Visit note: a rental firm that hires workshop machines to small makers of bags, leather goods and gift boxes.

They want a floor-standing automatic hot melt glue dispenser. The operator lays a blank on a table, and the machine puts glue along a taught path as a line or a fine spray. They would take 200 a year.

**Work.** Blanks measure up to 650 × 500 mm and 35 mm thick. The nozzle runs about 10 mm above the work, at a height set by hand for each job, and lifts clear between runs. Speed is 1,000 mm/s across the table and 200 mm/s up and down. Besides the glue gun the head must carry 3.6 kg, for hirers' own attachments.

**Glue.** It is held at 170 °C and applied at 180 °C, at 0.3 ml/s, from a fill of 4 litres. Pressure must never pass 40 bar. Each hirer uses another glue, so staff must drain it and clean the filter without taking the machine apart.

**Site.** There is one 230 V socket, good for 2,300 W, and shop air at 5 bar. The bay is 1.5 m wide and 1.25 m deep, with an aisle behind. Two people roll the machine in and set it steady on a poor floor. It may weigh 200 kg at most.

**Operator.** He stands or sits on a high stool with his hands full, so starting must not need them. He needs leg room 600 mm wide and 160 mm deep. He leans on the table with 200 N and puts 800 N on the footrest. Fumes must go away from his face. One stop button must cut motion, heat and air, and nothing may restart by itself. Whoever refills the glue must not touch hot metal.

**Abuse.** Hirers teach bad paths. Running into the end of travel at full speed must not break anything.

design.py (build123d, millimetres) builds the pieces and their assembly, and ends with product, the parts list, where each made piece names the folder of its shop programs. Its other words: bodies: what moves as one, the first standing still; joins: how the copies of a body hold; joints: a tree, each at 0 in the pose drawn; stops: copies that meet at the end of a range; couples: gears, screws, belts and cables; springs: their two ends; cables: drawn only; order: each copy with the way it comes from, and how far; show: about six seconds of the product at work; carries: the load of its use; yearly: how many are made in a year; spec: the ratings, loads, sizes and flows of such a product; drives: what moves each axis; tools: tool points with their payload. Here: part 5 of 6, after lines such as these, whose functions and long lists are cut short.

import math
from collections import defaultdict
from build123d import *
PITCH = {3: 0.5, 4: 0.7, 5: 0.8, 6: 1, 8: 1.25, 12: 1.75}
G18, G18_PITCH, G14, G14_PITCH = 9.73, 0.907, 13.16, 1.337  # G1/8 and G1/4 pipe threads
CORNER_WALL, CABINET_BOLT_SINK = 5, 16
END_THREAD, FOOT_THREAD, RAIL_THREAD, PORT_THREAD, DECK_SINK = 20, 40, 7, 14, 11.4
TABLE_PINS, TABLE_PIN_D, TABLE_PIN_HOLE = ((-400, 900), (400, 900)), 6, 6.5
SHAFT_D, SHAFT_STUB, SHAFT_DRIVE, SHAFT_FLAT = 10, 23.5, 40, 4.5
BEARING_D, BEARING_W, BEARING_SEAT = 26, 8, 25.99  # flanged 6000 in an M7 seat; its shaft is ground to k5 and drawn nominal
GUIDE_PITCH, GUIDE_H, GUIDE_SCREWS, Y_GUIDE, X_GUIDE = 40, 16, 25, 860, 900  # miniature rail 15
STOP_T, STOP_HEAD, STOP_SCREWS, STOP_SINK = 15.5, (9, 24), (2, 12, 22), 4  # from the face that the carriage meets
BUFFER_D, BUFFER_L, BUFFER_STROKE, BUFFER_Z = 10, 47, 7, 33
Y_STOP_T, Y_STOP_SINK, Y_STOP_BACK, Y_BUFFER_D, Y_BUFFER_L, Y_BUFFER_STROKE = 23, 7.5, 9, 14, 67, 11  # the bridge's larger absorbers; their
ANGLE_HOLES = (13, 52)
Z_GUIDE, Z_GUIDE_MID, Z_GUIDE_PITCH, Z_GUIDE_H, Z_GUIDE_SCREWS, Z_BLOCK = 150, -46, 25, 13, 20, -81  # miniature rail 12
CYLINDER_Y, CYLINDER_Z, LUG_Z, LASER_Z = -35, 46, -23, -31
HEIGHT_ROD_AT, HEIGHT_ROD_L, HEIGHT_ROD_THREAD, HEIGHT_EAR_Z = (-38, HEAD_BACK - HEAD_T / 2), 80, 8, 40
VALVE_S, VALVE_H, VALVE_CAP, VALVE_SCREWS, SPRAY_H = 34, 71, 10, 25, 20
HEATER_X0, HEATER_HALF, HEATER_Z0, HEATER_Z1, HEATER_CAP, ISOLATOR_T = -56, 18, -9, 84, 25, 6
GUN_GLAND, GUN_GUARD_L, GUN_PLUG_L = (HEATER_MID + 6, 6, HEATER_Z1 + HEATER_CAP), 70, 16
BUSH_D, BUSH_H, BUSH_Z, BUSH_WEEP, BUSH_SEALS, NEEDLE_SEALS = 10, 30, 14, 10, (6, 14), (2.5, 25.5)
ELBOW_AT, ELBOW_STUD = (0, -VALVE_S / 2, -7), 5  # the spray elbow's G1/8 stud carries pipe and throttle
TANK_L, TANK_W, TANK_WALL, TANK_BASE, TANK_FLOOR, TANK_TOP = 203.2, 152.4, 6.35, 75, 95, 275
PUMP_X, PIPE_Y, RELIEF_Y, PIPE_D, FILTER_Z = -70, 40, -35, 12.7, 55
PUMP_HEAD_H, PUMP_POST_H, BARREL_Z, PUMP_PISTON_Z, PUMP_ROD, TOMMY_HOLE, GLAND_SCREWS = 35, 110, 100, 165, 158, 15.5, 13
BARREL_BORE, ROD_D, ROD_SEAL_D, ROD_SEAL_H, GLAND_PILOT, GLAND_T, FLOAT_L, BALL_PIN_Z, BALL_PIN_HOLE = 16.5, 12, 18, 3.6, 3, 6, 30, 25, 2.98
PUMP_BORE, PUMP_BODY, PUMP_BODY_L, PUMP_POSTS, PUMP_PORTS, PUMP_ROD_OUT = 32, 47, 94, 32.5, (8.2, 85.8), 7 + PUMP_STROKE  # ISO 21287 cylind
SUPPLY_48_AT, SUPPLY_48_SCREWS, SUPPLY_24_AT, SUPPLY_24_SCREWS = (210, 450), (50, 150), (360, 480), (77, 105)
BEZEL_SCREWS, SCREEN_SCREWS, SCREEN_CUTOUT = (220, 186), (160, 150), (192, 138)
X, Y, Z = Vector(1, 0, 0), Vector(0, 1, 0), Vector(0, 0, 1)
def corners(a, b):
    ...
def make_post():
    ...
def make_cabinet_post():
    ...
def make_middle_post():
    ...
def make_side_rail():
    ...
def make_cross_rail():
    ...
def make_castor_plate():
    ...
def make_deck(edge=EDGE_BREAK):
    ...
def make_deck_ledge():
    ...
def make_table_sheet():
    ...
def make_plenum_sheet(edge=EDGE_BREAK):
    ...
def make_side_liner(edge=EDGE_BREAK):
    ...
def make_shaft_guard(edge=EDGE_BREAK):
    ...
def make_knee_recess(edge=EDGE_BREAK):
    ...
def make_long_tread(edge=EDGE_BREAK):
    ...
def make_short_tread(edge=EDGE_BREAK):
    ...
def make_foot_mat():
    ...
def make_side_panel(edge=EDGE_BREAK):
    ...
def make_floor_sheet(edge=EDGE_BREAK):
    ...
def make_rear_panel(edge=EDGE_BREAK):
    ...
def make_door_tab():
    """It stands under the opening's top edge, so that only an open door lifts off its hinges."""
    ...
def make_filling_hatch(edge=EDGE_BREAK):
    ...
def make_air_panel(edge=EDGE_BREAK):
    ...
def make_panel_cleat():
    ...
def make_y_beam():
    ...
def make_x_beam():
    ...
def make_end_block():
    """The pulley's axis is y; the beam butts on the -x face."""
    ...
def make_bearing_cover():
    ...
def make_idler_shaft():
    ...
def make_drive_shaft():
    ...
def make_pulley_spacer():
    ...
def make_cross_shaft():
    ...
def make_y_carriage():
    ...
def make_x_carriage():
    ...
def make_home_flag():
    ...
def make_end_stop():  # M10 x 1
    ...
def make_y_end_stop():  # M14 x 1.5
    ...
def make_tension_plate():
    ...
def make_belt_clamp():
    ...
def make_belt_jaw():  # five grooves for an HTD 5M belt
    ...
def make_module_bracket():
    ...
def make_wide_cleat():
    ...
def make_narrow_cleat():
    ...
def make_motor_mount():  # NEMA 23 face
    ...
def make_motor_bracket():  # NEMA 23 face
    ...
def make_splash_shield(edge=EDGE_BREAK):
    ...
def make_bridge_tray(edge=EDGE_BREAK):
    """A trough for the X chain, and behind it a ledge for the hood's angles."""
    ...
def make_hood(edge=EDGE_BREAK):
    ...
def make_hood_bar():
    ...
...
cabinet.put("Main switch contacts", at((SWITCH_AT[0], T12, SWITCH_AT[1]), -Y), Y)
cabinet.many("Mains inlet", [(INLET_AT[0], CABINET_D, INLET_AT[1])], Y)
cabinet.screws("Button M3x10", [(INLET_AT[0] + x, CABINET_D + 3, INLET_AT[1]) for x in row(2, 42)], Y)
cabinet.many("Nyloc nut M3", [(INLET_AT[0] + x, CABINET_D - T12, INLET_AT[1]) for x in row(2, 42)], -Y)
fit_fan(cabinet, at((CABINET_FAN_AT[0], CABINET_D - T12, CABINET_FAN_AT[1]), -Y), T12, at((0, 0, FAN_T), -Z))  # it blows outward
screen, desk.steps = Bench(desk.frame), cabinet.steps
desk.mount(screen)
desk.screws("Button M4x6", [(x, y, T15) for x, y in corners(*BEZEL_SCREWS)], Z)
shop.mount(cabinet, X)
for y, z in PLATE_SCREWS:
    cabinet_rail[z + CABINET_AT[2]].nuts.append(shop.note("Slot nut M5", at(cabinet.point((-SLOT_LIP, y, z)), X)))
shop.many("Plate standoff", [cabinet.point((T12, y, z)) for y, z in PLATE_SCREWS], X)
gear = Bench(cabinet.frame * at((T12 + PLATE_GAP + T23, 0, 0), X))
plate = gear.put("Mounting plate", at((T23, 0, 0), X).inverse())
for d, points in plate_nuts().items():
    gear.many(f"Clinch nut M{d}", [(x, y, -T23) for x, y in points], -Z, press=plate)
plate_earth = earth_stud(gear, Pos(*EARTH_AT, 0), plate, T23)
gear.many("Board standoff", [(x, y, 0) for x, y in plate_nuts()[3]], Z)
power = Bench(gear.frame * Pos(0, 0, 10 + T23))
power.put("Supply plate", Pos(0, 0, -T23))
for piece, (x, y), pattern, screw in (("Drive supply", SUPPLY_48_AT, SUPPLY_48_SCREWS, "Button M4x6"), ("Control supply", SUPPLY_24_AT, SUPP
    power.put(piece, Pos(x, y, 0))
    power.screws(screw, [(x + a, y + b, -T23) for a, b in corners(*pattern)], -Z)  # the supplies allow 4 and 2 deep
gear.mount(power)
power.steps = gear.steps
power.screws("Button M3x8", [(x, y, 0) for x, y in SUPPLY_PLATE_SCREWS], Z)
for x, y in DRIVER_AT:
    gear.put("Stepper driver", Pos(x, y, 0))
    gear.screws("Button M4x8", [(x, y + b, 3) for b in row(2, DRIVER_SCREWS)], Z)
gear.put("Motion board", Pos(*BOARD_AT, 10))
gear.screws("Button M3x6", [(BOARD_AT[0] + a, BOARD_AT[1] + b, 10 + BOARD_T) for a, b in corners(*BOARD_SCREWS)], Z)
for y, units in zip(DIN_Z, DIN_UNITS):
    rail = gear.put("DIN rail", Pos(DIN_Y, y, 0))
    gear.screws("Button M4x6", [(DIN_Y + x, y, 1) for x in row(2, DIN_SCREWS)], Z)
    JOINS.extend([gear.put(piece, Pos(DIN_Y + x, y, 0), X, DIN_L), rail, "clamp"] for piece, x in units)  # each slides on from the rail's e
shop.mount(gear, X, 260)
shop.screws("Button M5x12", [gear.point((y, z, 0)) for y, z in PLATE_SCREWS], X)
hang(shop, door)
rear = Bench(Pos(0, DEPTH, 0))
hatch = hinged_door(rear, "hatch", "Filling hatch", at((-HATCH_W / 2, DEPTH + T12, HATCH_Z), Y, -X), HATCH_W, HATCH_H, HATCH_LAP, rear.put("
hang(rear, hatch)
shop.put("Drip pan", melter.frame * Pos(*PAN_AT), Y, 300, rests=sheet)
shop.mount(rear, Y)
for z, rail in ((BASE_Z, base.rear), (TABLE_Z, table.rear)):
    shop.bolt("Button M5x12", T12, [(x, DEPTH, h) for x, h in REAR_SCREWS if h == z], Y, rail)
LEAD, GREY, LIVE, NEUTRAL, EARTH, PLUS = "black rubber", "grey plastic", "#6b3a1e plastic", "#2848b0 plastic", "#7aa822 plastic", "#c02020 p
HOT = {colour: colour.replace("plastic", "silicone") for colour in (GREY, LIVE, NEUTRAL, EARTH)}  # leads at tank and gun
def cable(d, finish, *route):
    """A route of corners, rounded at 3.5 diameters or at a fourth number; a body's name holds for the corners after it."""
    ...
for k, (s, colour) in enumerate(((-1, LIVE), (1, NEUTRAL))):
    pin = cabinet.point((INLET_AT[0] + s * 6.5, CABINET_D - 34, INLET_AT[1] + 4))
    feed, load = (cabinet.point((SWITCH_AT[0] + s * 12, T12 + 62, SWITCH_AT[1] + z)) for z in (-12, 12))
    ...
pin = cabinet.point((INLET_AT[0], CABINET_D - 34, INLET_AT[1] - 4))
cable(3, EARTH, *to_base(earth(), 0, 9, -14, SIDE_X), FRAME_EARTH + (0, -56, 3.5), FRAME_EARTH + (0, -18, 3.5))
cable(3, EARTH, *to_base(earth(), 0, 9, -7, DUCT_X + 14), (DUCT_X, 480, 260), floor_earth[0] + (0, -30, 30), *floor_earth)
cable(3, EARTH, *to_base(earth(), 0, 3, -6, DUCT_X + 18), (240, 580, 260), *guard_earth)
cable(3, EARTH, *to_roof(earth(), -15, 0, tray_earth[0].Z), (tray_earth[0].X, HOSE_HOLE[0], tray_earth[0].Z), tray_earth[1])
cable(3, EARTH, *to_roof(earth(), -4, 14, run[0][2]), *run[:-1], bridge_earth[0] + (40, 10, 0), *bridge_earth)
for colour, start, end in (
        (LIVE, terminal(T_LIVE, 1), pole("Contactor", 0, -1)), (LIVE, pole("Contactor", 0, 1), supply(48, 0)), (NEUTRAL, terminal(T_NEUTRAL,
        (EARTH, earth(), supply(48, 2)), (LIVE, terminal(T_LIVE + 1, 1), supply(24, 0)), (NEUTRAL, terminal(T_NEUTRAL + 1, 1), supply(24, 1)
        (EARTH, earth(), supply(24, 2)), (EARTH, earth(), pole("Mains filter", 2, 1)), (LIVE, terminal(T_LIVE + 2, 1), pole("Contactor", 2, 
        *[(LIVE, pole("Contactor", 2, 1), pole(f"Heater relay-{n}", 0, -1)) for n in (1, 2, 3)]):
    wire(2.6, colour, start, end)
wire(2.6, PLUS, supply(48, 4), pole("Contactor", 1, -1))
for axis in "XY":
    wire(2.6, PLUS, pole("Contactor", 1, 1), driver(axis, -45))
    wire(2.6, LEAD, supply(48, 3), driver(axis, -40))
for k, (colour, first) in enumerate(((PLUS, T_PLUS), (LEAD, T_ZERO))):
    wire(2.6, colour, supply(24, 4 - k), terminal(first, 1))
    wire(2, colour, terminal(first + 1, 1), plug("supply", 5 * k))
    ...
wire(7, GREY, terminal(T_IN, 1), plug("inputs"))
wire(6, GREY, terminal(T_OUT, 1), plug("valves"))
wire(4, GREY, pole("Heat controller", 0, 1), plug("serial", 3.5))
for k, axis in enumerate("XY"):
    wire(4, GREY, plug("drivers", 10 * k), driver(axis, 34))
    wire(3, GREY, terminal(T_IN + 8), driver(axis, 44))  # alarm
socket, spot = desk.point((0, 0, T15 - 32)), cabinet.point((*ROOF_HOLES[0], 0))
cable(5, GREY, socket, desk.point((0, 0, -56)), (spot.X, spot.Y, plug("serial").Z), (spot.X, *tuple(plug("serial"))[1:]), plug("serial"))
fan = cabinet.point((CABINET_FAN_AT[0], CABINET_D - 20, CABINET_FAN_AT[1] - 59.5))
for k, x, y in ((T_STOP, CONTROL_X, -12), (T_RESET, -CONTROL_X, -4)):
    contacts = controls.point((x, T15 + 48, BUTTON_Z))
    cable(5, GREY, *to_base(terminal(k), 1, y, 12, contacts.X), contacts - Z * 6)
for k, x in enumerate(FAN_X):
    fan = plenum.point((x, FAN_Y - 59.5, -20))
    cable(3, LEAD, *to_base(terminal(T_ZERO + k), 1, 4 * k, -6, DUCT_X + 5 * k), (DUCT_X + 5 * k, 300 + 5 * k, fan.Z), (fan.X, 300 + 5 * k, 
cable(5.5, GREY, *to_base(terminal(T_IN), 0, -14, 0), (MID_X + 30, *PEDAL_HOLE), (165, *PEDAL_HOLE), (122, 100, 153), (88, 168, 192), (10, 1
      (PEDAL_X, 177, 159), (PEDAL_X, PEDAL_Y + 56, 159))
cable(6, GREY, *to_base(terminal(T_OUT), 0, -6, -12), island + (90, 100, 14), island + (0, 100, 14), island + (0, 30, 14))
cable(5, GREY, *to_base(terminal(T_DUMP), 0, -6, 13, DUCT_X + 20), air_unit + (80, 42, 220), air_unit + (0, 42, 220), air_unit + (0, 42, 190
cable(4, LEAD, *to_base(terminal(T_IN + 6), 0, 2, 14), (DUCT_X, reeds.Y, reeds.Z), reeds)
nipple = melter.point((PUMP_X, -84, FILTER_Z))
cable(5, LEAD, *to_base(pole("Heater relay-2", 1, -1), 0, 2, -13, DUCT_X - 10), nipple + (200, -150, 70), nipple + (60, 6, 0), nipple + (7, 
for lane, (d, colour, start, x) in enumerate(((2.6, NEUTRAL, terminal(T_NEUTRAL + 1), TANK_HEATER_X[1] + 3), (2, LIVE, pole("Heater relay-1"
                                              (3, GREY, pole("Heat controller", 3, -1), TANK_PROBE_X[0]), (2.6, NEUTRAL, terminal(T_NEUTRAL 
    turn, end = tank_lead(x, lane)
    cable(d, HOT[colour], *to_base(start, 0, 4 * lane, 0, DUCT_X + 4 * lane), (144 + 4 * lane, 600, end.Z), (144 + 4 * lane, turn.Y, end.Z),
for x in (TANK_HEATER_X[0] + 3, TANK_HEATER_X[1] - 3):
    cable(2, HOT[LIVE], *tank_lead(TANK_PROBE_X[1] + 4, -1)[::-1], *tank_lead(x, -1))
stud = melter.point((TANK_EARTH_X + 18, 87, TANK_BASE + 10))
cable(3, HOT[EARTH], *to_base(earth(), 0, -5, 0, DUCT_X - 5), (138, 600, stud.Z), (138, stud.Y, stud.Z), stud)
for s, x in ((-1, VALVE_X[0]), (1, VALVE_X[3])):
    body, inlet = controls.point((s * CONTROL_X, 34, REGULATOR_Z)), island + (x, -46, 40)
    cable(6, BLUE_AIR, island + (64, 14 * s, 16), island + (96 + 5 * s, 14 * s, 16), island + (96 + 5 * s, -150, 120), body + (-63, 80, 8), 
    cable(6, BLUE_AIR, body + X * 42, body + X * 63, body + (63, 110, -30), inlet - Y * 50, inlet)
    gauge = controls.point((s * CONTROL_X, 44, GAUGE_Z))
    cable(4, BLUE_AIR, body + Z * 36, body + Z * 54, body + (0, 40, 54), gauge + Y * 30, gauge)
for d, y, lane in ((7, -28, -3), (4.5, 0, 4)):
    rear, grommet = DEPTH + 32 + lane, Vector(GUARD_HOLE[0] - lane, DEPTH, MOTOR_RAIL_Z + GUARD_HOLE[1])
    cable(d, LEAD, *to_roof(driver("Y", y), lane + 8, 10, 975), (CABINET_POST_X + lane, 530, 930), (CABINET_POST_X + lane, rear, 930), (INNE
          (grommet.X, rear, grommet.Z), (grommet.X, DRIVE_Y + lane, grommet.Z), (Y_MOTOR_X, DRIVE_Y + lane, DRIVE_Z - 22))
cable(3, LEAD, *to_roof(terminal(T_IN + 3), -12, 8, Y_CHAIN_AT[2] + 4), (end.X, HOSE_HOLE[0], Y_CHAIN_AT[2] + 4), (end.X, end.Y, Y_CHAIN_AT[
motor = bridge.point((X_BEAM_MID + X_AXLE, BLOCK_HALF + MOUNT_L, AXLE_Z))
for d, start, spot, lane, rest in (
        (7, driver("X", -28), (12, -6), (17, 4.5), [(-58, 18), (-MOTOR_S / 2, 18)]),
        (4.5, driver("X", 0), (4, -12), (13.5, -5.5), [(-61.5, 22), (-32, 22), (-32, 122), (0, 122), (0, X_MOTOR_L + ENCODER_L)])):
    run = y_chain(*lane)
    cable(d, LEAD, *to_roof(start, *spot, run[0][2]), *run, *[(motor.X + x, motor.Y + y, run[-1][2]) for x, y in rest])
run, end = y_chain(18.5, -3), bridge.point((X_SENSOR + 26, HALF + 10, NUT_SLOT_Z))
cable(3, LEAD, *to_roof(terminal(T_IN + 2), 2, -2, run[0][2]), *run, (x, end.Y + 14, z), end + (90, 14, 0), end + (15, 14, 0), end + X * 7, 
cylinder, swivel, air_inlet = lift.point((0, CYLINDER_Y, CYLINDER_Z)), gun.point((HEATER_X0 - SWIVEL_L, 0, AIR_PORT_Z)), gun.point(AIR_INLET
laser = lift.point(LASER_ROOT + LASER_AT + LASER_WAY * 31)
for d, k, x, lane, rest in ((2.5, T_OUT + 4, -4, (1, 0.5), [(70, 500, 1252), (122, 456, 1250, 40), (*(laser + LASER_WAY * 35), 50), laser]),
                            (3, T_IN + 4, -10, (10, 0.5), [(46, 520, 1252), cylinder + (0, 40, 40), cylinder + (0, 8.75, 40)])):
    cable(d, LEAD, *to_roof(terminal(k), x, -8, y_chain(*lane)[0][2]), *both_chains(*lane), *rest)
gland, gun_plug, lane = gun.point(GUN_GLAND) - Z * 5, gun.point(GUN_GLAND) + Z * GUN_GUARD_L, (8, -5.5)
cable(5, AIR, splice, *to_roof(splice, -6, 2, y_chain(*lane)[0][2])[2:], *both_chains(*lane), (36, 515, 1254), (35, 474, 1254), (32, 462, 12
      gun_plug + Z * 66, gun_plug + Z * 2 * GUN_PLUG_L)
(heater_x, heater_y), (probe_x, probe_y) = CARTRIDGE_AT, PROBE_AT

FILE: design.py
for s in (-1, 1):
    for colour, x, y, rise in ((NEUTRAL, heater_x + 0.5, s * heater_y - s * 1.5, 11), (GREY, probe_x + s * 0.8, -probe_y, 9)):
        end = gun.point((x, y, HEATER_Z1))
        cable(1, HOT[colour], "head", end, end + Z * rise, gland + (s, 0, -6), gland + X * s)
    start, end = gun.point((probe_x - 1, probe_y, HEATER_Z1)), gun.point((heater_x + 1.5, s * heater_y, HEATER_Z1))
    cable(1, HOT[LIVE], "head", start, start + Z * 5, end + (0, -s * heater_y, 5), end + Z * 5, end)
cable(1, HOT[LIVE], "head", gland + Y, gun.point((probe_x + 1, probe_y, HEATER_Z1)))
cable(1, HOT[EARTH], "head", *[gun.point(GUN_EARTH + (0, y, -5.5)) for y in (3, 10)], gland - (0, 1, 9), gland - Y)

# ---------------------------------------------------------------- pieces

EXTRUDED, ALLOY, STEEL, BRASS = "aluminium 6063-T6", "aluminium 6061-T6", "steel DC01", "brass C360"
STAINLESS, CUTTING = "stainless steel 304", "stainless steel 303"
WHITE, CREAM, ANODISED = "#e6e2e0 paint", "#ddd6cc paint", "black anodised"


def made(name, material, finish, threads=None):
    return {"folder": name.lower().replace(" ", "_"), "material": material, "finish": finish, **({"threads": threads} if threads else {})}


def bought(name, material, finish, grams, threads=None, **words):
    return {"bought": name, "material": material, "finish": finish, "grams": grams, **({"threads": threads} if threads else {}), **words}


def female(d, points, way, depth, pitch=None):
    return [{"male": False, "d": d, "pitch": pitch or PITCH[d], "from": list(p), "to": list(Vector(p) + way * depth)} for p in points]


def male(d, point, way, length, pitch=None):
    return [{**female(d, [point], way, length, pitch)[0], "male": True}]


def square(a, b, z):
    return [(x, y, z) for x, y in corners(a, b)]


def copies(name, shape):
    return [place * shape for place in PLACES[name]]


def slide(name, on, moves, point, axis, span):
    return {"name": name, "type": "slide", "on": on, "moves": moves, "at": list(point), "axis": list(axis), "range": list(span)}


def wheel(name, on, point, axis):
    return {"name": name, "type": "hinge", "on": on, "moves": name, "at": list(point), "axis": list(axis)}


PIECES = {
    "Post": made("Post", EXTRUDED, "aluminium", female(12, [(0, 0, 0)], Z, FOOT_THREAD)),
    "Cabinet post": made("Cabinet post", EXTRUDED, "aluminium"),
    "Middle post": made("Middle post", EXTRUDED, "aluminium"),
    "Side rail": made("Side rail", EXTRUDED, "aluminium"),
    "Cross rail": made("Cross rail", EXTRUDED, "aluminium"),
    "Y beam": made("Y beam", EXTRUDED, "aluminium"),
    "X beam": made("X beam", EXTRUDED, "aluminium"),
    "Castor plate": made("Castor plate", "mild steel S235", "zinc steel"),
    "Motor bracket": made("Motor bracket", "mild steel S235", "zinc steel"),
    "Home flag": made("Home flag", "mild steel S235", "zinc steel"),
    "Deck": made("Deck", ALLOY, "aluminium"),
    "Deck ledge": made("Deck ledge", ALLOY, "aluminium"),
    "Hood bar": made("Hood bar", ALLOY, "aluminium"),
    "Chain arm": made("Chain arm", ALLOY, "aluminium"),
    "Belt clamp": made("Belt clamp", ALLOY, "aluminium"),
    "Belt jaw": made("Belt jaw", ALLOY, "aluminium"),
    "Heater block": made("Heater block", ALLOY, "aluminium"),
    "Terminal cap": made("Terminal cap", ALLOY, "aluminium"),
    "Valve body": made("Valve body", ALLOY, "aluminium", female(12, [(0, 0, BUSH_Z + BUSH_H)], -Z, 10, 1)),
    "Valve cap": made("Valve cap", ALLOY, "aluminium", female(5, [(0, 0, VALVE_CAP)], -Z, 7)),
    "Tank base": made("Tank base", ALLOY, "aluminium"),
    "Tank wall": made("Tank wall", ALLOY, "aluminium"),
    "Tank flange": made("Tank flange", ALLOY, "aluminium"),
    "Table sheet": made("Table sheet", "phenolic laminate", "#d2bc34 plastic"),
    "Heat isolator": made("Heat isolator", "PPS-GF40", "#5a4630 plastic"),
    "Foot mat": made("Foot mat", "ABS", "#e2dff2 plastic"),
    "Plenum sheet": made("Plenum sheet", "aluminium 5052-H32", "aluminium"),
    "Supply plate": made("Supply plate", "aluminium 5052-H32", "aluminium"),

    "Side panel": made("Side panel", "aluminium 5052-H32", WHITE),
    "Knee recess": made("Knee recess", STEEL, WHITE),
    "Rear panel": made("Rear panel", STEEL, WHITE),
    "Filling hatch": made("Filling hatch", STEEL, WHITE),
    "Floor sheet": made("Floor sheet", STEEL, WHITE),
    "Air panel": made("Air panel", STEEL, "#dfe0e6 paint"),
    "Panel cleat": made("Panel cleat", STEEL, "zinc steel"),
    "Chain tray": made("Chain tray", STEEL, "zinc steel"),
    "Chain bracket": made("Chain bracket", STEEL, "zinc steel"),
    "Side liner": made("Side liner", STAINLESS, "stainless steel"),
    "Shaft guard": made("Shaft guard", STAINLESS, "stainless steel"),
    "Splash shield": made("Splash shield", STAINLESS, "stainless steel"),
    "Bridge tray": made("Bridge tray", STAINLESS, "stainless steel"),
    "Hood": made("Hood", STAINLESS, "stainless steel"),
    "Screen bezel": made("Screen bezel", STAINLESS, "stainless steel"),
    "Tank lid": made("Tank lid", STAINLESS, "stainless steel"),
    "Tank leg": made("Tank leg", STAINLESS, "stainless steel"),
    "Spray pipe": made("Spray pipe", STAINLESS, "stainless steel"),
    "Glue pipe": made("Glue pipe", STAINLESS, "stainless steel"),
    "Cabinet shell": made("Cabinet shell", STEEL, CREAM),
    "Cabinet roof": made("Cabinet roof", STEEL, CREAM),
    "Cabinet floor": made("Cabinet floor", STEEL, CREAM),
    "Cabinet door": made("Cabinet door", STEEL, CREAM),
    "Console": made("Console", STEEL, CREAM),
    "Console cheek": made("Console cheek", STEEL, CREAM),
    "Mounting plate": made("Mounting plate", "galvanised steel DX51D", "zinc steel"),
    "Melter guard": made("Melter guard", "galvanised steel DX51D", "zinc steel"),
    "Long tread": made("Long tread", "mild steel S235", "zinc steel"),
    "Short tread": made("Short tread", "mild steel S235", "zinc steel"),
    "Door tab": made("Door tab", STEEL, CREAM),
    "Preheat plate": made("Preheat plate", ALLOY, "aluminium"),
    "Melter cover": made("Melter cover", STAINLESS, "stainless steel"),
    "Filling neck": made("Filling neck", STAINLESS, "stainless steel"),
    "Neck grid": made("Neck grid", STAINLESS, "stainless steel"),
    "Pump guard": made("Pump guard", STAINLESS, "stainless steel"),
    "Lid liner": made("Lid liner", STAINLESS, "stainless steel"),
    "End block": made("End block", ALLOY, ANODISED),
    "End stop": made("End stop", ALLOY, ANODISED, female(BUFFER_D, [(STOP_HEAD[0], 0, BUFFER_Z)], X, STOP_HEAD[1] - STOP_HEAD[0], 1)),
    "Y end stop": made("Y end stop", ALLOY, ANODISED, female(Y_BUFFER_D, [(STOP_HEAD[0], 0, BUFFER_Z)], X, STOP_HEAD[1] - STOP_HEAD[0], 1.5)),
    "Y carriage": made("Y carriage", ALLOY, ANODISED),
    "X carriage": made("X carriage", ALLOY, ANODISED),
    "Module bracket": made("Module bracket", ALLOY, ANODISED),
    "Wide cleat": made("Wide cleat", ALLOY, ANODISED),
    "Narrow cleat": made("Narrow cleat", ALLOY, ANODISED),
    "Motor mount": made("Motor mount", ALLOY, ANODISED),
    "Lift plate": made("Lift plate", ALLOY, ANODISED),
    "Cylinder mount": made("Cylinder mount", ALLOY, ANODISED),
    "Head plate": made("Head plate", ALLOY, ANODISED),
    "Bearing cover": made("Bearing cover", STEEL, "blackened steel"),
    "Tension plate": made("Tension plate", STEEL, "blackened steel"),
    "Heater cover": made("Heater cover", STEEL, "blackened steel"),
    "Idler shaft": made("Idler shaft", "steel C45", "steel"),
    "Drive shaft": made("Drive shaft", "steel C45", "steel"),
    "Cross shaft": made("Cross shaft", "steel C45", "steel"),
    "Pulley spacer": made("Pulley spacer", "steel C45", "steel"),
    "Seal bush": made("Seal bush", BRASS, "brass", male(12, (0, 0, BUSH_H), -Z, 8.5, 1)),
    "Needle piston": made("Needle piston", BRASS, "brass"),
    "Rod gland": made("Rod gland", "phosphor bronze", "bronze"),
    "Needle": made("Needle", "stainless steel 420", "stainless steel"),
    "Needle spring": made("Needle spring", "stainless spring steel 301", "stainless steel"),
    "Spray body": made("Spray body", BRASS, "brass", female(16, [(0, 0, -SPRAY_H)], Z, 8, 1) + female(8, [(0, 0, 0)], -Z, 5, 1)),
    "Air cap": made("Air cap", BRASS, "brass", male(16, (0, 0, 7.5 - SPRAY_H), -Z, 6, 1)),
    "Nozzle": made("Nozzle", STAINLESS, "stainless steel", male(8, (0, 0, 0), -Z, 5, 1)),
    "Manifold": made("Manifold", ALLOY, "aluminium", female(20, [(PUMP_X, 84, FILTER_Z)], -Y, 26, 1.5)),
    "Filter plug": made("Filter plug", BRASS, "brass", male(20, (0, 0, -3), -Z, 21, 1.5) + male(10, (0, 0, -26), -Z, 6, 1)),
    "Pump head": made("Pump head", ALLOY, "aluminium", female(24, [(0, 0, 0)], Z, 13, 1.5)),
    "Pump barrel": made("Pump barrel", "alloy steel 42CrMo4", "steel", male(24, (0, 0, TANK_TOP - BARREL_Z + 3), Z, 9, 1.5)),
    "Pump piston": made("Pump piston", "phosphor bronze", "bronze", female(8, [(0, 0, 40)], -Z, 13)),
    "Pump rod": made("Pump rod", CUTTING, "stainless steel", male(8, (0, 0, 7), Z, 9) + male(8, (0, 0, PUMP_ROD), -Z, 9)),
    "Motion board": made("Motion board", "FR4", "green plastic"),
    "E-clip": {"bought": "DIN6799 3.2"},
    "Earth stud": {"bought": "STUD M4x10"},
    "Nyloc nut M3": {"bought": "ISO10511 M3"},
    "Nyloc nut M4": {"bought": "ISO10511 M4"},
    "Nyloc nut M5": {"bought": "ISO7040 M5"},
    "Nyloc nut M12": {"bought": "ISO7040 M12"},
    "Thin nut M4": {"bought": "ISO4035 M4"},
    "Thin nut M5": {"bought": "ISO4035 M5"},
    "Thin nut M12": {"bought": "ISO4035 M12"},
    "Clinch nut M3": {"bought": "CLINCH M3"},
    "Clinch nut M4": {"bought": "CLINCH M4"},
    "Clinch nut M5": {"bought": "CLINCH M5"},
    "Bearing outer ring": bought("flanged ball bearing F6000-2RS, 10 x 26 x 8, flange 28 x 2", "bearing steel", "ground steel", 15),
    "Bearing inner ring": bought("flanged ball bearing F6000-2RS, 10 x 26 x 8, flange 28 x 2", "bearing steel", "ground steel", 6),
    "O-ring 4": {"bought": "ORING 4x1.5", "material": "rubber FKM"},
    "O-ring 3": {"bought": "ORING 3x1.5", "material": "rubber FKM"},
    "Nozzle seal": {"bought": "ORING 6.5x1.5", "material": "rubber FKM"},
    "O-ring 7": {"bought": "ORING 7x1.5", "material": "rubber FKM"},
    "O-ring 9": {"bought": "ORING 9x1.5", "material": "rubber FKM"},
    "O-ring 10": {"bought": "ORING 10x1.5", "material": "rubber FKM"},
    "O-ring 15": {"bought": "ORING 15x1.5", "material": "rubber FKM"},
    "O-ring 22": {"bought": "ORING 22x1.5", "material": "rubber FKM"},
    "Inlet ball": {"bought": "BALL 10", "rattles": True},  # a check ball that the glue lifts off its seat
    "Piston ball": {"bought": "BALL 5", "rattles": True},  # a check ball that the glue lifts off its seat
    "Ball pin": bought("solid parallel pin ISO 2338 3 m6 x 28, stainless", "stainless steel", "stainless steel", 1.6),
    "Table pin": bought("slotted spring pin ISO 8752 6 x 10, stainless", "stainless steel", "stainless steel", 1.4),
    "Slot nut M5": bought("sliding T-slot nut for profile, slot 8, M5, steel", "mild steel", "zinc steel", 14, female(5, [(0, 0, 1.2)], -Z, 7.6)),
    "Slot nut M8": bought("sliding T-slot nut for profile, slot 8, M8, steel", "mild steel", "zinc steel", 12, female(8, [(0, 0, 1.2)], -Z, 7.6)),
    "Hammer nut M4": bought("hammer nut for profile 20, slot 6, M4, steel", "mild steel", "zinc steel", 1.2, female(4, [(0, 0, 1.3)], -Z, 4.4)),
    "Board standoff": bought("hexagon spacer M3, 10 high, with a stud of 6, brass", "brass", "brass", 2, male(3, (0, 0, 0), -Z, 6) + female(3, [(0, 0, 10)], -Z, 7)),
    "Plate standoff": bought("hexagon spacer M5, 15 high, with a stud of 12, brass", "brass", "brass", 7, male(5, (0, 0, 0), -Z, 12) + female(5, [(0, 0, 15)], -Z, 12)),
    "Pump post": bought("hexagon spacer M5, 110 high, with a stud of 8, stainless steel", "stainless steel", "stainless steel", 47, male(5, (0, 0, 0), -Z, 8) + female(5, [(0, 0, PUMP_POST_H)], -Z, 12)),
    "Grommet": bought("open rubber grommet for a 50 mm hole", "rubber", "black rubber", 4),
    "Blank grommet": bought("closed rubber grommet for a 50 mm hole", "rubber", "black rubber", 12),
    "Lower cable entry": bought("membrane grommet with strain relief for a 50 mm hole, pierced for the base leads", "rubber", "black rubber", 11),
    "Upper cable entry": bought("membrane grommet with strain relief for a 50 mm hole, pierced for the button and fan leads", "rubber", "black rubber", 11),
    "Roof cable entry": bought("membrane grommet with strain relief for a 50 mm hole, pierced for the axis leads", "rubber", "black rubber", 11),
    "Motor cable entry": bought("membrane grommet with strain relief for a 20 mm hole, pierced for the motor leads", "rubber", "black rubber", 2),
    "Pedal gland": bought("cable gland M12 x 1.5 for 3 to 6.5 mm", "PA6", "grey plastic", 4, male(12, (0, 0, 0), -Z, 8, 1.5)),
    "Gland nut": bought("gland nut M12 x 1.5", "PA6", "grey plastic", 1, female(12, [(0, 0, 0)], Z, 5, 1.5)),
    "Cable clip": bought("push-mount stand-off cable clip for a 6.4 mm hole", "PA6", "black plastic", 1.5, flexible=True),
    "Stop buffer": bought("hydraulic shock absorber M10 x 1, stroke 7, 5.9 J", "steel", "blackened steel", 23, male(BUFFER_D, (0, 0, BUFFER_STROKE), Z, BUFFER_L, 1)),
    "Y stop buffer": bought("hydraulic shock absorber M14 x 1.5, stroke 11, 14.7 J", "steel", "blackened steel", 65, male(Y_BUFFER_D, (0, 0, Y_BUFFER_STROKE), Z, Y_BUFFER_L, 1.5)),
    "Slot strip 1040": bought("cover strip for slot 8, 1040 long", "PVC", "black plastic", 24, flexible=True),
    "Slot strip 960": bought("cover strip for slot 8, 960 long", "PVC", "black plastic", 22, flexible=True),
    "Slot strip 920": bought("cover strip for slot 8, 920 long", "PVC", "black plastic", 21, flexible=True),
    "Slot strip 860": bought("cover strip for slot 8, 860 long", "PVC", "black plastic", 20, flexible=True),
    "Slot strip 770": bought("cover strip for slot 8, 770 long", "PVC", "black plastic", 18, flexible=True),
    "Slot strip 590": bought("cover strip for slot 8, 590 long", "PVC", "black plastic", 14, flexible=True),
    "Corner bracket": bought("die-cast corner bracket 40 x 40", "aluminium", "zinc steel", 55),
    "Hood angle": bought("die-cast corner bracket 20 x 60", "aluminium", "zinc steel", 16),
    "Post cap": bought("end cap for profile 40 x 40", "PA6", "black plastic", 7),
    "Foot stud": bought("levelling foot M12 x 60, base 56, 450 kg", "steel", "zinc steel", 70, male(12, (0, 0, 32), Z, 60)),
    "Foot base": bought("levelling foot M12 x 60, base 56, 450 kg", "PA6", "black plastic", 40),
    "Castor fork": bought("swivel castor 75 x 30 polyurethane, stem M12 x 25, 100 kg", "steel", "zinc steel", 260, male(12, (0, 0, 0), Z, 25)),
    "Castor wheel": bought("swivel castor 75 x 30 polyurethane, stem M12 x 25, 100 kg", "PP", "#7a1820 plastic", 120),  # a polyurethane tread on a PP hub, drawn as one
    "Hinge pin half": bought("weld-on lift-off hinge 10 x 50, 18 kg a pair", "mild steel S235", CREAM, 18),
    "Hinge door half": bought("weld-on lift-off hinge 10 x 50, 18 kg a pair", "mild steel S235", CREAM, 18),
    "Lock body": bought("quarter-turn cam lock 19 for a square key, with detent", "zinc", "chrome", 28, male(19, (0, 0, 0), -Z, 14, 1)),
    "Lock core": bought("quarter-turn cam lock 19 for a square key, with detent", "zinc", "chrome", 12, female(4, [(0, 0, -14.2)], Z, 10)),
    "Lock nut": bought("panel nut M19 x 1", "steel", "zinc steel", 5, female(19, [(0, 0, 0)], Z, 4, 1)),
    "Lock tongue": bought("cranked tongue 31 for a cam lock", "steel", "zinc steel", 14),
    "Y guide rail": bought("profile rail and carriage miniature 15, long, 860 long, 6.37 kN", "bearing steel", "ground steel", 912),
    "Y guide block": bought("profile rail and carriage miniature 15, long, 860 long, 6.37 kN", "bearing steel", "ground steel", 92, female(3, square(GUIDE_SCREWS, GUIDE_SCREWS, GUIDE_H), -Z, 4)),
    "X guide rail": bought("profile rail and carriage miniature 15, long, 900 long, 6.37 kN", "bearing steel", "ground steel", 954),
    "X guide block": bought("profile rail and carriage miniature 15, long, 900 long, 6.37 kN", "bearing steel", "ground steel", 92, female(3, square(GUIDE_SCREWS, GUIDE_SCREWS, GUIDE_H), -Z, 4)),
    "Z guide rail": bought("profile rail and carriage miniature 12, long, 150 long, 3.72 kN", "bearing steel", "ground steel", 98),
    "Z guide block": bought("profile rail and carriage miniature 12, long, 150 long, 3.72 kN", "bearing steel", "ground steel", 54, female(3, square(Z_GUIDE_SCREWS, Z_GUIDE_SCREWS, Z_GUIDE_H), -Z, 3.5)),
    "Y belt": bought("timing belt HTD 5M, 15 wide, open, 1930 long, polyurethane with steel cords", "TPU", "white plastic", 116, flexible=True),
    "X belt": bought("timing belt HTD 5M, 15 wide, open, 2340 long, polyurethane with steel cords", "TPU", "white plastic", 140, flexible=True),
    "Pulley": bought("timing pulley HTD 5M, 20 teeth, 15 mm belt, bore 10, without hub", "aluminium", "aluminium", 32, female(4, [(-SHAFT_D / 2, 0, 0)], -X, 9)),
    "Y motor": bought("closed-loop stepper motor NEMA 23, 56 x 112, double shaft 8, 3 N m, 4.2 A, 1000 line encoder", "steel", "black paint", 1200),
    "Y motor rotor": bought("closed-loop stepper motor NEMA 23, 56 x 112, double shaft 8, 3 N m, 4.2 A, 1000 line encoder", "steel", "ground steel", 480),
    "X motor": bought("closed-loop stepper motor NEMA 23, 56 x 76, shaft 8, 1.9 N m, 4.2 A, 1000 line encoder", "steel", "black paint", 850),
    "X motor rotor": bought("closed-loop stepper motor NEMA 23, 56 x 76, shaft 8, 1.9 N m, 4.2 A, 1000 line encoder", "steel", "ground steel", 290),
    "Coupling": bought("clamp coupling 25 x 30, split hubs, bores 8 and 10, with its clamp screws, 5 N m", "aluminium", "aluminium", 34),
    "Home sensor": bought("inductive proximity sensor, flat, side-sensing, 24 V NPN, 4 mm", "PBT", "black plastic", 20),
    "Y chain lower run": bought("cable carrier 18 x 42, R90, with dividers, end brackets and strain relief combs", "PA6", "#26262a plastic", 110),
    "Y chain upper run": bought("cable carrier 18 x 42, R90, with dividers, end brackets and strain relief combs", "PA6", "#26262a plastic", 330),
    "X chain lower run": bought("cable carrier 18 x 42, R80, with dividers, end brackets and strain relief combs", "PA6", "#26262a plastic", 205),
    "X chain upper run": bought("cable carrier 18 x 42, R80, with dividers, end brackets and strain relief combs", "PA6", "#26262a plastic", 240),
    "Lift cylinder": bought("round air cylinder 16 x 50, end port, two reed switches, 100 N at 5 bar", "stainless steel", "aluminium", 60, male(10, (0, 0, 0), -Z, 9, 1) + female(5, [(0, 0, 94)], -Z, 6) + female(5, [(-9, 0, 7)], X, 4.5)),
    "Lift rod": bought("round air cylinder 16 x 50, end port, two reed switches, 100 N at 5 bar", "stainless steel", "chrome", 22, male(5, (0, 0, LUG_Z - 10 - CYLINDER_Z), Z, 15)),
    "Pump cylinder": bought("compact air cylinder 32 x 50, FKM seals, two reed switches, 400 N at 5 bar", "aluminium", "aluminium", 380, female(G18, [(0, -PUMP_BODY / 2, z) for z in PUMP_PORTS], Y, 7.5, G18_PITCH)),
    "Pump cylinder rod": bought("compact air cylinder 32 x 50, FKM seals, two reed switches, 400 N at 5 bar", "stainless steel", "chrome", 90, female(8, [(0, 0, -PUMP_ROD_OUT)], Z, 14)),
    "Air fitting": bought("metal push-in fitting G1/8 for 6 mm tube, FKM", "brass", "chrome", 14, male(G18, (0, 0, 0), -Z, 6, G18_PITCH)),
    "Large air fitting": bought("metal push-in fitting G1/4 for 6 mm tube", "brass", "chrome", 20, male(G14, (0, 0, 0), -Z, 8, G14_PITCH)),
    "Small air fitting": bought("push-in fitting M5 for 4 mm tube", "brass", "#4a78c8 plastic", 4, male(5, (0, 0, 0), -Z, 4)),
    "Small air elbow": bought("push-in banjo elbow M5 for 4 mm tube", "brass", "#4a78c8 plastic", 5, male(5, (0, 0, 0), -Z, 4)),
    "Tube union": bought("push-in union 6 to 4 with quick exhaust valve, for air", "PBT", "black plastic", 9),
    "Pipe plug": bought("taper pipe plug R1/8 with sealant", "steel", "zinc steel", 3, male(G18, (0, 0, 0), -Z, 7, G18_PITCH)),
    "Hose nipple": bought("hose nipple G1/4 with FKM face seal to 9/16-18 flare", "steel", "zinc steel", 38, male(G14, (0, 0, 0), -Z, 10, G14_PITCH)),
    "Glue swivel": bought("swivel hose end G1/8 with FKM face seal, 100 bar", "brass", "chrome", 24, male(G18, (0, 0, 0), -Z, 7, G18_PITCH)),
    "Spray elbow": bought("compression elbow G1/8 for 5/16 inch tube", "brass", "brass", 24, male(G18, ELBOW_AT, Y, ELBOW_STUD, G18_PITCH)),
    "Spray throttle": bought("inline air throttle with knob, 5/16 inch compression to 4 mm push-in", "aluminium", "black plastic", 55),
    "Lead gland": bought("gun cord: cable gland M8, spring guard and keyed 5-pole plug M12, 250 V 4 A", "brass", "zinc steel", 12, male(8, (0, 0, 0), -Z, 5)),
    "Gun plug": bought("gun cord: cable gland M8, spring guard and keyed 5-pole plug M12, 250 V 4 A", "brass", "brass", 12, male(12, (0, 0, GUN_PLUG_L), Z, 7, 1)),
    "Gun socket": bought("keyed 5-pole cable socket M12, 250 V 4 A", "brass", "brass", 10, female(12, [(0, 0, 0)], Z, 8, 1)),
    "Air inlet": bought("stand-off air fitting G1/8 with two elbows, for 4 mm tube", "stainless steel", "stainless steel", 70, male(G18, (0, 0, 0), X, 7, G18_PITCH)),
    "Riser plug": bought("taper plug M6 with sealant", "stainless steel", "stainless steel", 1, male(6, (0, 0, 0), -Z, 6)),
    "Height rod": bought("threaded rod DIN 976 M4 x 80", "stainless steel", "stainless steel", 6, male(4, (0, 0, 0), Z, HEIGHT_ROD_L)),
    "Buffer nut": bought("lock nut M10 x 1, 13 across flats", "steel", "zinc steel", 2, female(BUFFER_D, [(0, 0, 0)], Z, 3, 1)),
    "Y buffer nut": bought("lock nut M14 x 1.5, 19 across flats", "steel", "zinc steel", 7, female(Y_BUFFER_D, [(0, 0, 0)], Z, 6, 1.5)),
    "Rod seal": bought("spring-loaded PTFE lip seal for a rod, 12 x 18 x 3.6, 260 C, 200 bar", "PTFE", "dark grey plastic", 1),
    "Floating joint": bought("floating joint M8 for a cylinder rod, 0.5 offset, all metal", "steel", "zinc steel", 60, female(8, [(0, 0, 0)], Z, 14) + male(8, (0, 0, FLOAT_L), Z, 12)),
    "Drain valve": bought("mini ball valve G1/4 with slotted spindle, PTFE seats, 220 C", "brass", "brass", 70, male(G14, (0, 0, 0), Z, 10, G14_PITCH)),
    "Drip pan": bought("pan GN 1/4, 20 deep", "stainless steel", "stainless steel", 330),
    "Lid pad": bought("rigid calcium silicate insulating board, foil-faced, 20 thick", "calcium silicate", "aluminium", 75),
    "Tank probe": bought("screw-in Pt100 temperature sensor M6, tip 4 x 25", "stainless steel", "stainless steel", 9, male(6, (0, 0, 0), -Z, 8)),
    "Tank thermostat": bought("bimetal cut-out thermostat 210 C, 250 V 16 A, ceramic, manual reset, stud M4", "ceramic", "white plastic", 10, male(4, (0, 0, 0), -Z, 6)),
    "Earth row": bought("row of 10 earth terminal blocks 4 mm2, rail clip", "PA6", "#7aa822 plastic", 200),
    "Safety relay": bought("safety relay 24 V 2 W, two channels, monitored manual reset, 2 NO 6 A and 1 NO 6 A that opens 0.5 s late, rail clip", "PA6", "#e0b818 plastic", 230),
    "Laser arm": bought("ball-joint holder M5 with clamp for a 10 mm laser", "aluminium", "aluminium", 28, male(5, (0, 0, 0), -X, 8)),
    "Laser pointer": bought("laser pointer module 10 x 62, 24 V, class 2", "aluminium", "black paint", 14),
    "Relief valve": bought("relief valve cartridge G1/8, 40 bar", "steel", "steel", 45, male(G18, (0, 0, 0), -Z, 7, G18_PITCH)),
    "Tank jacket": bought("glass fibre insulating mat with silicone adhesive, 10 thick", "glass fibre felt", "aluminium", 200),
    "Lid knob": bought("mushroom knob 32, M5", "bakelite", "black plastic", 15, female(5, [(0, 0, 0)], Z, 13)),
    "Filter screen": bought("filter screen 12 x 68, 100 mesh, with an end ring M10 x 1", "stainless steel", "stainless steel", 9, female(10, [(0, 0, 68)], -Z, 10, 1)),
    "Nozzle tube": bought("dispensing tube 2.5 x 1.5, 35 long, with a 0.8 orifice", "stainless steel", "stainless steel", 0.9),
    "Tank heater": bought("cartridge heater 12.5 x 140, 230 V 600 W", "stainless steel", "stainless steel", 80),  # its leads leave by a ceramic plug, drawn as one with the sheath
    "Gun heater": bought("cartridge heater 6 x 60, 230 V 100 W", "stainless steel", "stainless steel", 9),  # its leads leave by a ceramic plug, drawn as one with the sheath
    "Temperature probe": bought("Pt100 temperature sensor 4 x 25", "stainless steel", "stainless steel", 2),
    "Thermal cut-out": bought("thermal fuse 216 C 10 A, both leads at one end, in an insulating sleeve 6.5 x 25", "stainless steel", "stainless steel", 3),
    "Regulator": bought("panel pressure regulator G1/4, 0.5 to 5 bar, with a stop in its knob", "aluminium", "black plastic", 170, male(33, (0, 0, 0), Z, 12, 1.5) + female(G14, [(-21, 0, -34)], X, 10, G14_PITCH) + female(G14, [(21, 0, -34)], -X, 10, G14_PITCH)),
    "Regulator nut": bought("knurled panel ring M33 x 1.5", "acetal", "black plastic", 9, female(33, [(0, 0, 0)], Z, 10, 1.5)),
    "Gauge case": bought("panel pressure gauge 40 with front flange, G1/8 back entry, 10 bar", "steel", "chrome", 80),
    "Gauge dial": bought("panel pressure gauge 40 with front flange, G1/8 back entry, 10 bar", "aluminium", "white paint", 3),
    "Gauge pointer": bought("panel pressure gauge 40 with front flange, G1/8 back entry, 10 bar", "aluminium", "black paint", 0.2),
    "Gauge glass": bought("panel pressure gauge 40 with front flange, G1/8 back entry, 10 bar", "PC", "clear", 2),
    "Valve island": bought("valve island, two 5/2 and two 3/2 solenoid valves 24 V 3 W, own feeds for pump and spray, pilot check and throttles on the lift", "aluminium", "aluminium", 820),
    "Air service unit": bought("air filter G1/4 with dump valve 24 V 3 W and pressure switch, on its bracket", "aluminium", "grey paint", 650),
    "Start collar": bought("push button 22 mm, green", "zinc", "chrome", 25, male(22, (0, 0, 0), -Z, 18, 1)),
    "Start cap": bought("push button 22 mm, green", "PC", "#12a878 plastic", 5),
    "Start contacts": bought("switch contact block 2 NO 6 A with ring collar", "PA6", "dark grey plastic", 28, female(22, [(0, 0, 0)], -Z, 19, 1)),
    "Stop collar": bought("latching mushroom stop button 22 mm, red", "zinc", "chrome", 25, male(22, (0, 0, 0), -Z, 18, 1)),
    "Stop cap": bought("latching mushroom stop button 22 mm, red", "PC", "#d01c2c plastic", 5),
    "Stop contacts": bought("switch contact block 2 NC 6 A with ring collar", "PA6", "dark grey plastic", 28, female(22, [(0, 0, 0)], -Z, 19, 1)),
    "Main switch front": bought("rotary main switch handle 64, centre mounting", "PC", "#d0241e plastic", 45, male(22, (0, 0, 0), -Z, 18, 1)),
    "Main switch dial": bought("rotary main switch handle 64, centre mounting", "aluminium", "#9a9498 paint", 6),
    "Main switch contacts": bought("rotary cam switch 2 poles 230 V 20 A", "PA6", "dark grey plastic", 110, female(22, [(0, 0, 0)], -Z, 19, 1)),
    "Screen case": bought("touch screen 7 inch, 24 V 8 W, RS-485 and USB", "ABS", "#3e4c58 plastic", 520, female(3, square(*SCREEN_SCREWS, 0), Z, 6)),
    "Screen foil": bought("touch screen 7 inch, 24 V 8 W, RS-485 and USB", "PET", "#93a6c0 plastic", 15),
    "Screen glass": bought("touch screen 7 inch, 24 V 8 W, RS-485 and USB", "glass", "#bcd0ea plastic", 30),
    "Pedal base": bought("foot switch 250 V 10 A", "steel", "dark grey paint", 140),
    "Pedal treadle": bought("foot switch 250 V 10 A", "ABS", "#6c6c72 plastic", 60),
    "Fan frame": bought("axial fan 120 x 38, 24 V 7 W, with finger guard", "PBT", "black plastic", 180),
    "Fan impeller": bought("axial fan 120 x 38, 24 V 7 W, with finger guard", "PBT", "black plastic", 124),
    "Mains inlet": bought("mains inlet IEC C20, 250 V 16 A", "PA6", "black plastic", 22),
    "Stepper driver": bought("closed-loop stepper driver 48 V, 6 A peak", "aluminium", "black paint", 280),
    "Drive supply": bought("enclosed power supply 230 V to 48 V 7.3 A", "aluminium", "aluminium", 760, female(4, square(*SUPPLY_48_SCREWS, 0), Z, 5)),
    "Control supply": bought("enclosed power supply 230 V to 24 V 4.5 A", "aluminium", "aluminium", 340, female(3, square(*SUPPLY_24_SCREWS, 0), Z, 3)),
    "DIN rail": bought("top-hat rail 35 x 7.5, 290 long", "steel", "zinc steel", 100),
    "Breaker": bought("residual-current circuit breaker 230 V C16, 30 mA, rail clip", "PA6", "white plastic", 200),
    "Contactor": bought("contactor 3 poles 18 A with mirror contact, coil 24 V with suppressor, rail clip", "PA6", "grey plastic", 340),
    "Heat controller": bought("temperature controller, three Pt100 zones, 24 V, RS-485, rail clip", "PA6", "dark grey plastic", 220),
    "Heater relay": bought("solid-state relay 230 V 15 A with heat sink, rail clip", "PA6", "black plastic", 200),
    "Terminal row": bought("row of 48 terminal blocks 2.5 mm2 with fuses and bridges, rail clip", "PA6", "grey plastic", 400),
    "Mains filter": bought("mains filter 250 V 16 A, rail clip", "PA6", "grey plastic", 250),
    "Toothed washer": bought("serrated lock washer DIN 6798 A 4.3", "spring steel", "zinc steel", 0.2),
    "Earth terminal": bought("ring terminal M4, 2.5 mm2, earth", "copper", "zinc steel", 1.5),
    "Frame earth terminal": bought("ring terminal M5, 2.5 mm2, earth", "copper", "zinc steel", 1.5),
    "Earth block": bought("earth terminal block, nickel-plated brass, tapped M5, 1.5 mm2", "brass", "zinc steel", 6, female(5, [(0, 0, 0)], Z, 6)),
    "Contact washer": bought("serrated contact washer 5.3 x 12", "spring steel", "zinc steel", 0.7),
    "Button screw M8x20": {"bought": "ISO7380 M8x20", "finish": "stainless steel"},
    "Button screw M8x16": {"bought": "ISO7380 M8x16", "finish": "stainless steel"},
    "Cap screw M8x35": {"bought": "ISO4762 M8x35", "finish": "blackened steel"},
    "Button screw M5x12": {"bought": "ISO7380 M5x12", "finish": "stainless steel"},
    "Button screw M5x20": {"bought": "ISO7380 M5x20", "finish": "stainless steel"},
    "Button screw M4x12": {"bought": "ISO7380 M4x12", "finish": "stainless steel"},
    "Button screw M3x6": {"bought": "ISO7380 M3x6", "finish": "stainless steel"},
    "Button screw M4x6": {"bought": "ISO7380 M4x6", "finish": "stainless steel"},
    "Set screw M3x4": {"bought": "ISO4026 M3x4", "finish": "blackened steel"},
    "Button screw M4x8": {"bought": "ISO7380 M4x8", "finish": "stainless steel"},
    "Cap screw M5x50": {"bought": "ISO4762 M5x50", "finish": "stainless steel"},
    "Cap screw M5x100": {"bought": "ISO4762 M5x100", "finish": "stainless steel"},
    "Cap screw M5x45": {"bought": "ISO4762 M5x45", "finish": "stainless steel"},
    "Countersunk screw M5x16": {"bought": "ISO10642 M5x16", "finish": "stainless steel"},
    "Cap screw M4x14": {"bought": "ISO4762 M4x14", "finish": "stainless steel"},
    "Cap screw M3x10": {"bought": "ISO4762 M3x10", "finish": "stainless steel"},
    "Set screw M4x8": {"bought": "ISO4026 M4x8", "finish": "blackened steel"},
    "Button screw M4x10": {"bought": "ISO7380 M4x10", "finish": "stainless steel"},
    "Cap screw M4x50": {"bought": "ISO4762 M4x50", "finish": "blackened steel"},
    "Cap screw M3x16": {"bought": "ISO4762 M3x16", "finish": "stainless steel"},
    "Cap screw M3x25": {"bought": "ISO4762 M3x25", "finish": "blackened steel"},
    "Button screw M3x10": {"bought": "ISO7380 M3x10", "finish": "stainless steel"},
    "Cap screw M3x8": {"bought": "ISO4762 M3x8", "finish": "stainless steel"},
    "Cap screw M3x12": {"bought": "ISO4762 M3x12", "finish": "stainless steel"},
    "Button screw M4x14": {"bought": "ISO7380 M4x14", "finish": "stainless steel"},
    "Countersunk screw M3x8": {"bought": "ISO10642 M3x8", "finish": "stainless steel"},
    "Button screw M4x16": {"bought": "ISO7380 M4x16", "finish": "stainless steel"},
    "Cap screw M4x30": {"bought": "ISO4762 M4x30", "finish": "stainless steel"},
    "Cap screw M4x12": {"bought": "ISO4762 M4x12", "finish": "stainless steel"},
    "Button screw M5x16": {"bought": "ISO7380 M5x16", "finish": "blackened steel"},
    "Button screw M4x20": {"bought": "ISO7380 M4x20", "finish": "stainless steel"},
    "Cap screw M5x25": {"bought": "ISO4762 M5x25", "finish": "blackened steel"},
    "Cap screw M3x20": {"bought": "ISO4762 M3x20", "finish": "stainless steel"},
    "Set screw M5x25": {"bought": "ISO4026 M5x25", "finish": "blackened steel"},
    "Button screw M5x14": {"bought": "ISO7380 M5x14", "finish": "stainless steel"},
    "Cap screw M3x30": {"bought": "ISO4762 M3x30", "finish": "blackened steel"},
    "Cap screw M4x35": {"bought": "ISO4762 M4x35", "finish": "stainless steel"},
    "Button screw M3x8": {"bought": "ISO7380 M3x8", "finish": "stainless steel"},
    "Button screw M3x4": {"bought": "ISO7380 M3x4", "finish": "stainless steel"},
    "Button screw M5x35": {"bought": "ISO7380 M5x35", "finish": "stainless steel"},
    "Cap screw M4x18": {"bought": "ISO4762 M4x18", "finish": "stainless steel"},
    "Cap screw M4x20": {"bought": "ISO4762 M4x20", "finish": "stainless steel"},
}

if __name__ == "__main__":
    assembly = Compound(children=[
        *copies("Post", make_post()),  # Post
        *copies("Cabinet post", make_cabinet_post()),  # Cabinet post
        *copies("Middle post", make_middle_post()),  # Middle post
        *copies("Side rail", make_side_rail()),  # Side rail
        *copies("Cross rail", make_cross_rail()),  # Cross rail
        *copies("Y beam", make_y_beam()),  # Y beam
        *copies("X beam", make_x_beam()),  # X beam
        *copies("Castor plate", make_castor_plate()),  # Castor plate
        *copies("Motor bracket", make_motor_bracket()),  # Motor bracket
        *copies("Home flag", make_home_flag()),  # Home flag
        *copies("Deck", make_deck()),  # Deck
        *copies("Deck ledge", make_deck_ledge()),  # Deck ledge
        *copies("Hood bar", make_hood_bar()),  # Hood bar
        *copies("Chain arm", make_chain_arm()),  # Chain arm
        *copies("Belt clamp", make_belt_clamp()),  # Belt clamp
        *copies("Belt jaw", make_belt_jaw()),  # Belt jaw
        *copies("Heater block", make_heater_block()),  # Heater block
        *copies("Terminal cap", make_terminal_cap()),  # Terminal cap
        *copies("Valve body", make_valve_body()),  # Valve body
        *copies("Valve cap", make_valve_cap()),  # Valve cap
        *copies("Tank base", make_tank_base()),  # Tank base
        *copies("Tank wall", make_tank_wall()),  # Tank wall
        *copies("Tank flange", make_tank_flange()),  # Tank flange
        *copies("Table sheet", make_table_sheet()),  # Table sheet
        *copies("Heat isolator", make_heat_isolator()),  # Heat isolator
        *copies("Foot mat", make_foot_mat()),  # Foot mat
        *copies("Plenum sheet", make_plenum_sheet()),  # Plenum sheet
        *copies("Supply plate", make_supply_plate()),  # Supply plate
        *copies("Side panel", make_side_panel()),  # Side panel
        *copies("Knee recess", make_knee_recess()),  # Knee recess
        *copies("Rear panel", make_rear_panel()),  # Rear panel
        *copies("Filling hatch", make_filling_hatch()),  # Filling hatch
        *copies("Floor sheet", make_floor_sheet()),  # Floor sheet
        *copies("Air panel", make_air_panel()),  # Air panel
        *copies("Panel cleat", make_panel_cleat()),  # Panel cleat
        *copies("Chain tray", make_chain_tray()),  # Chain tray
        *copies("Chain bracket", make_chain_bracket()),  # Chain bracket
        *copies("Side liner", make_side_liner()),  # Side liner
        *copies("Shaft guard", make_shaft_guard()),  # Shaft guard
        *copies("Splash shield", make_splash_shield()),  # Splash shield
        *copies("Bridge tray", make_bridge_tray()),  # Bridge tray
        *copies("Hood", make_hood()),  # Hood
        *copies("Screen bezel", make_screen_bezel()),  # Screen bezel
        *copies("Tank lid", make_tank_lid()),  # Tank lid
        *copies("Tank leg", make_tank_leg()),  # Tank leg
        *copies("Spray pipe", make_spray_pipe()),  # Spray pipe
        *copies("Glue pipe", make_glue_pipe()),  # Glue pipe
        *copies("Cabinet shell", make_cabinet_shell()),  # Cabinet shell
        *copies("Cabinet roof", make_cabinet_roof()),  # Cabinet roof
        *copies("Cabinet floor", make_cabinet_floor()),  # Cabinet floor
        *copies("Cabinet door", make_cabinet_door()),  # Cabinet door
        *copies("Console", make_console()),  # Console
        *copies("Console cheek", make_console_cheek()),  # Console cheek
        *copies("Mounting plate", make_mounting_plate()),  # Mounting plate
        *copies("Melter guard", make_melter_guard()),  # Melter guard
        *copies("Long tread", make_long_tread()),  # Long tread
        *copies("Short tread", make_short_tread()),  # Short tread
        *copies("Door tab", make_door_tab()),  # Door tab
        *copies("Preheat plate", make_preheat_plate()),  # Preheat plate
        *copies("Melter cover", make_melter_cover()),  # Melter cover
        *copies("Filling neck", make_filling_neck()),  # Filling neck
        *copies("Neck grid", make_neck_grid()),  # Neck grid
        *copies("Pump guard", make_pump_guard()),  # Pump guard
        *copies("Lid liner", make_lid_liner()),  # Lid liner
        *copies("End block", make_end_block()),  # End block
        *copies("End stop", make_end_stop()),  # End stop
        *copies("Y end stop", make_y_end_stop()),  # Y end stop
        *copies("Y carriage", make_y_carriage()),  # Y carriage
        *copies("X carriage", make_x_carriage()),  # X carriage
        *copies("Module bracket", make_module_bracket()),  # Module bracket
        *copies("Wide cleat", make_wide_cleat()),  # Wide cleat
        *copies("Narrow cleat", make_narrow_cleat()),  # Narrow cleat
        *copies("Motor mount", make_motor_mount()),  # Motor mount
        *copies("Lift plate", make_lift_plate()),  # Lift plate
        *copies("Cylinder mount", make_cylinder_mount()),  # Cylinder mount
        *copies("Head plate", make_head_plate()),  # Head plate
        *copies("Bearing cover", make_bearing_cover()),  # Bearing cover
        *copies("Tension plate", make_tension_plate()),  # Tension plate
        *copies("Heater cover", make_heater_cover()),  # Heater cover
        *copies("Idler shaft", make_idler_shaft()),  # Idler shaft
        *copies("Drive shaft", make_drive_shaft()),  # Drive shaft
        *copies("Cross shaft", make_cross_shaft()),  # Cross shaft
        *copies("Pulley spacer", make_pulley_spacer()),  # Pulley spacer
        *copies("Seal bush", make_seal_bush()),  # Seal bush
        *copies("Needle piston", make_needle_piston()),  # Needle piston
        *copies("Rod gland", make_rod_gland()),  # Rod gland
        *copies("Needle", make_needle()),  # Needle
        *copies("Needle spring", make_needle_spring()),  # Needle spring
        *copies("Spray body", make_spray_body()),  # Spray body
        *copies("Air cap", make_air_cap()),  # Air cap
        *copies("Nozzle", make_nozzle()),  # Nozzle
        *copies("Manifold", make_manifold()),  # Manifold
        *copies("Filter plug", make_filter_plug()),  # Filter plug
        *copies("Pump head", make_pump_head()),  # Pump head
        *copies("Pump barrel", make_pump_barrel()),  # Pump barrel
        *copies("Pump piston", make_pump_piston()),  # Pump piston
        *copies("Pump rod", make_pump_rod()),  # Pump rod
        *copies("Motion board", make_motion_board()),  # Motion board
        *copies("E-clip", make_e_clip()),  # E-clip
        *copies("Earth stud", make_round(4, 10)),  # Earth stud
        *copies("Nyloc nut M3", make_nyloc_nut(3, 5.5, 2.4, 4)),  # Nyloc nut M3
        *copies("Nyloc nut M4", make_nyloc_nut(4, 7, 3.2, 5)),  # Nyloc nut M4
        *copies("Nyloc nut M5", make_nyloc_nut(5, 8, 4.7, 6.2)),  # Nyloc nut M5
        *copies("Nyloc nut M12", make_nyloc_nut(12, 18, 10.8, 14.4)),  # Nyloc nut M12
        *copies("Thin nut M4", make_nut(4, 7, 2.2)),  # Thin nut M4
        *copies("Thin nut M5", make_nut(5, 8, 2.5)),  # Thin nut M5
        *copies("Thin nut M12", make_nut(12, 18, 6)),  # Thin nut M12
        *copies("Clinch nut M3", make_clinch_nut(3, 6.3, 1.5)),  # Clinch nut M3
        *copies("Clinch nut M4", make_clinch_nut(4, 7.9, 2)),  # Clinch nut M4
        *copies("Clinch nut M5", make_clinch_nut(5, 8.7, 2)),  # Clinch nut M5
        *copies("Bearing outer ring", make_bearing_outer_ring()),  # Bearing outer ring
        *copies("Bearing inner ring", make_round(15.1, BEARING_W, SHAFT_D)),  # Bearing inner ring
        *copies("O-ring 4", make_o_ring(4, 1.5)),  # O-ring 4
        *copies("O-ring 3", make_o_ring(3, 1.5)),  # O-ring 3
        *copies("Nozzle seal", make_o_ring(6.5, 1.5)),  # Nozzle seal
        *copies("O-ring 7", make_o_ring(7, 1.5)),  # O-ring 7
        *copies("O-ring 9", make_o_ring(9, 1.5)),  # O-ring 9
        *copies("O-ring 10", make_o_ring(10, 1.5)),  # O-ring 10
        *copies("O-ring 15", make_o_ring(15, 1.5)),  # O-ring 15
        *copies("O-ring 22", make_o_ring(22, 1.5)),  # O-ring 22
        *copies("Inlet ball", make_ball(10)),  # Inlet ball
        *copies("Piston ball", make_ball(5)),  # Piston ball
        *copies("Ball pin", make_round(3, 28)),  # Ball pin
        *copies("Table pin", make_round(TABLE_PIN_D, 10, 3.6)),  # Table pin
        *copies("Slot nut M5", make_slot_nut(5)),  # Slot nut M5
        *copies("Slot nut M8", make_slot_nut(8)),  # Slot nut M8
        *copies("Hammer nut M4", make_hammer_nut()),  # Hammer nut M4
        *copies("Board standoff", make_standoff(3, 5.5, 10, 6, 7)),  # Board standoff
        *copies("Plate standoff", make_standoff(5, 8, 15, 12, 12)),  # Plate standoff
        *copies("Pump post", make_standoff(5, 8, PUMP_POST_H, 8, 12)),  # Pump post
        *copies("Grommet", make_grommet(50, 45)),  # Grommet
        *copies("Blank grommet", make_grommet(50, 0)),  # Blank grommet
        *copies("Lower cable entry", make_cable_entry("Lower cable entry", 50)),  # Lower cable entry
        *copies("Upper cable entry", make_cable_entry("Upper cable entry", 50)),  # Upper cable entry
        *copies("Roof cable entry", make_cable_entry("Roof cable entry", 50)),  # Roof cable entry
        *copies("Motor cable entry", make_cable_entry("Motor cable entry", 20)),  # Motor cable entry
        *copies("Pedal gland", make_pedal_gland()),  # Pedal gland
        *copies("Gland nut", make_nut(12, 17, 5)),  # Gland nut
        *copies("Cable clip", make_cable_clip()),  # Cable clip
        *copies("Stop buffer", make_stop_buffer(BUFFER_D, BUFFER_STROKE, BUFFER_L)),  # Stop buffer
        *copies("Y stop buffer", make_stop_buffer(Y_BUFFER_D, Y_BUFFER_STROKE, Y_BUFFER_L)),  # Y stop buffer
        *copies("Slot strip 1040", make_slot_strip(1040)),  # Slot strip 1040
        *copies("Slot strip 960", make_slot_strip(960)),  # Slot strip 960
        *copies("Slot strip 920", make_slot_strip(920)),  # Slot strip 920
        *copies("Slot strip 860", make_slot_strip(860)),  # Slot strip 860
        *copies("Slot strip 770", make_slot_strip(770)),  # Slot strip 770
        *copies("Slot strip 590", make_slot_strip(590)),  # Slot strip 590
        *copies("Corner bracket", make_angle(40, 40, 36, CORNER_WALL, 24, 24, 8)),  # Corner bracket
        *copies("Hood angle", make_angle(20, 60, 20, 3, *ANGLE_HOLES, 4)),  # Hood angle
        *copies("Post cap", make_post_cap()),  # Post cap
        *copies("Foot stud", make_foot_stud()),  # Foot stud
        *copies("Foot base", make_foot_base()),  # Foot base
        *copies("Castor fork", make_castor_fork()),  # Castor fork
        *copies("Castor wheel", make_castor_wheel()),  # Castor wheel
        *copies("Hinge pin half", make_hinge_pin_half()),  # Hinge pin half
        *copies("Hinge door half", make_hinge_door_half()),  # Hinge door half
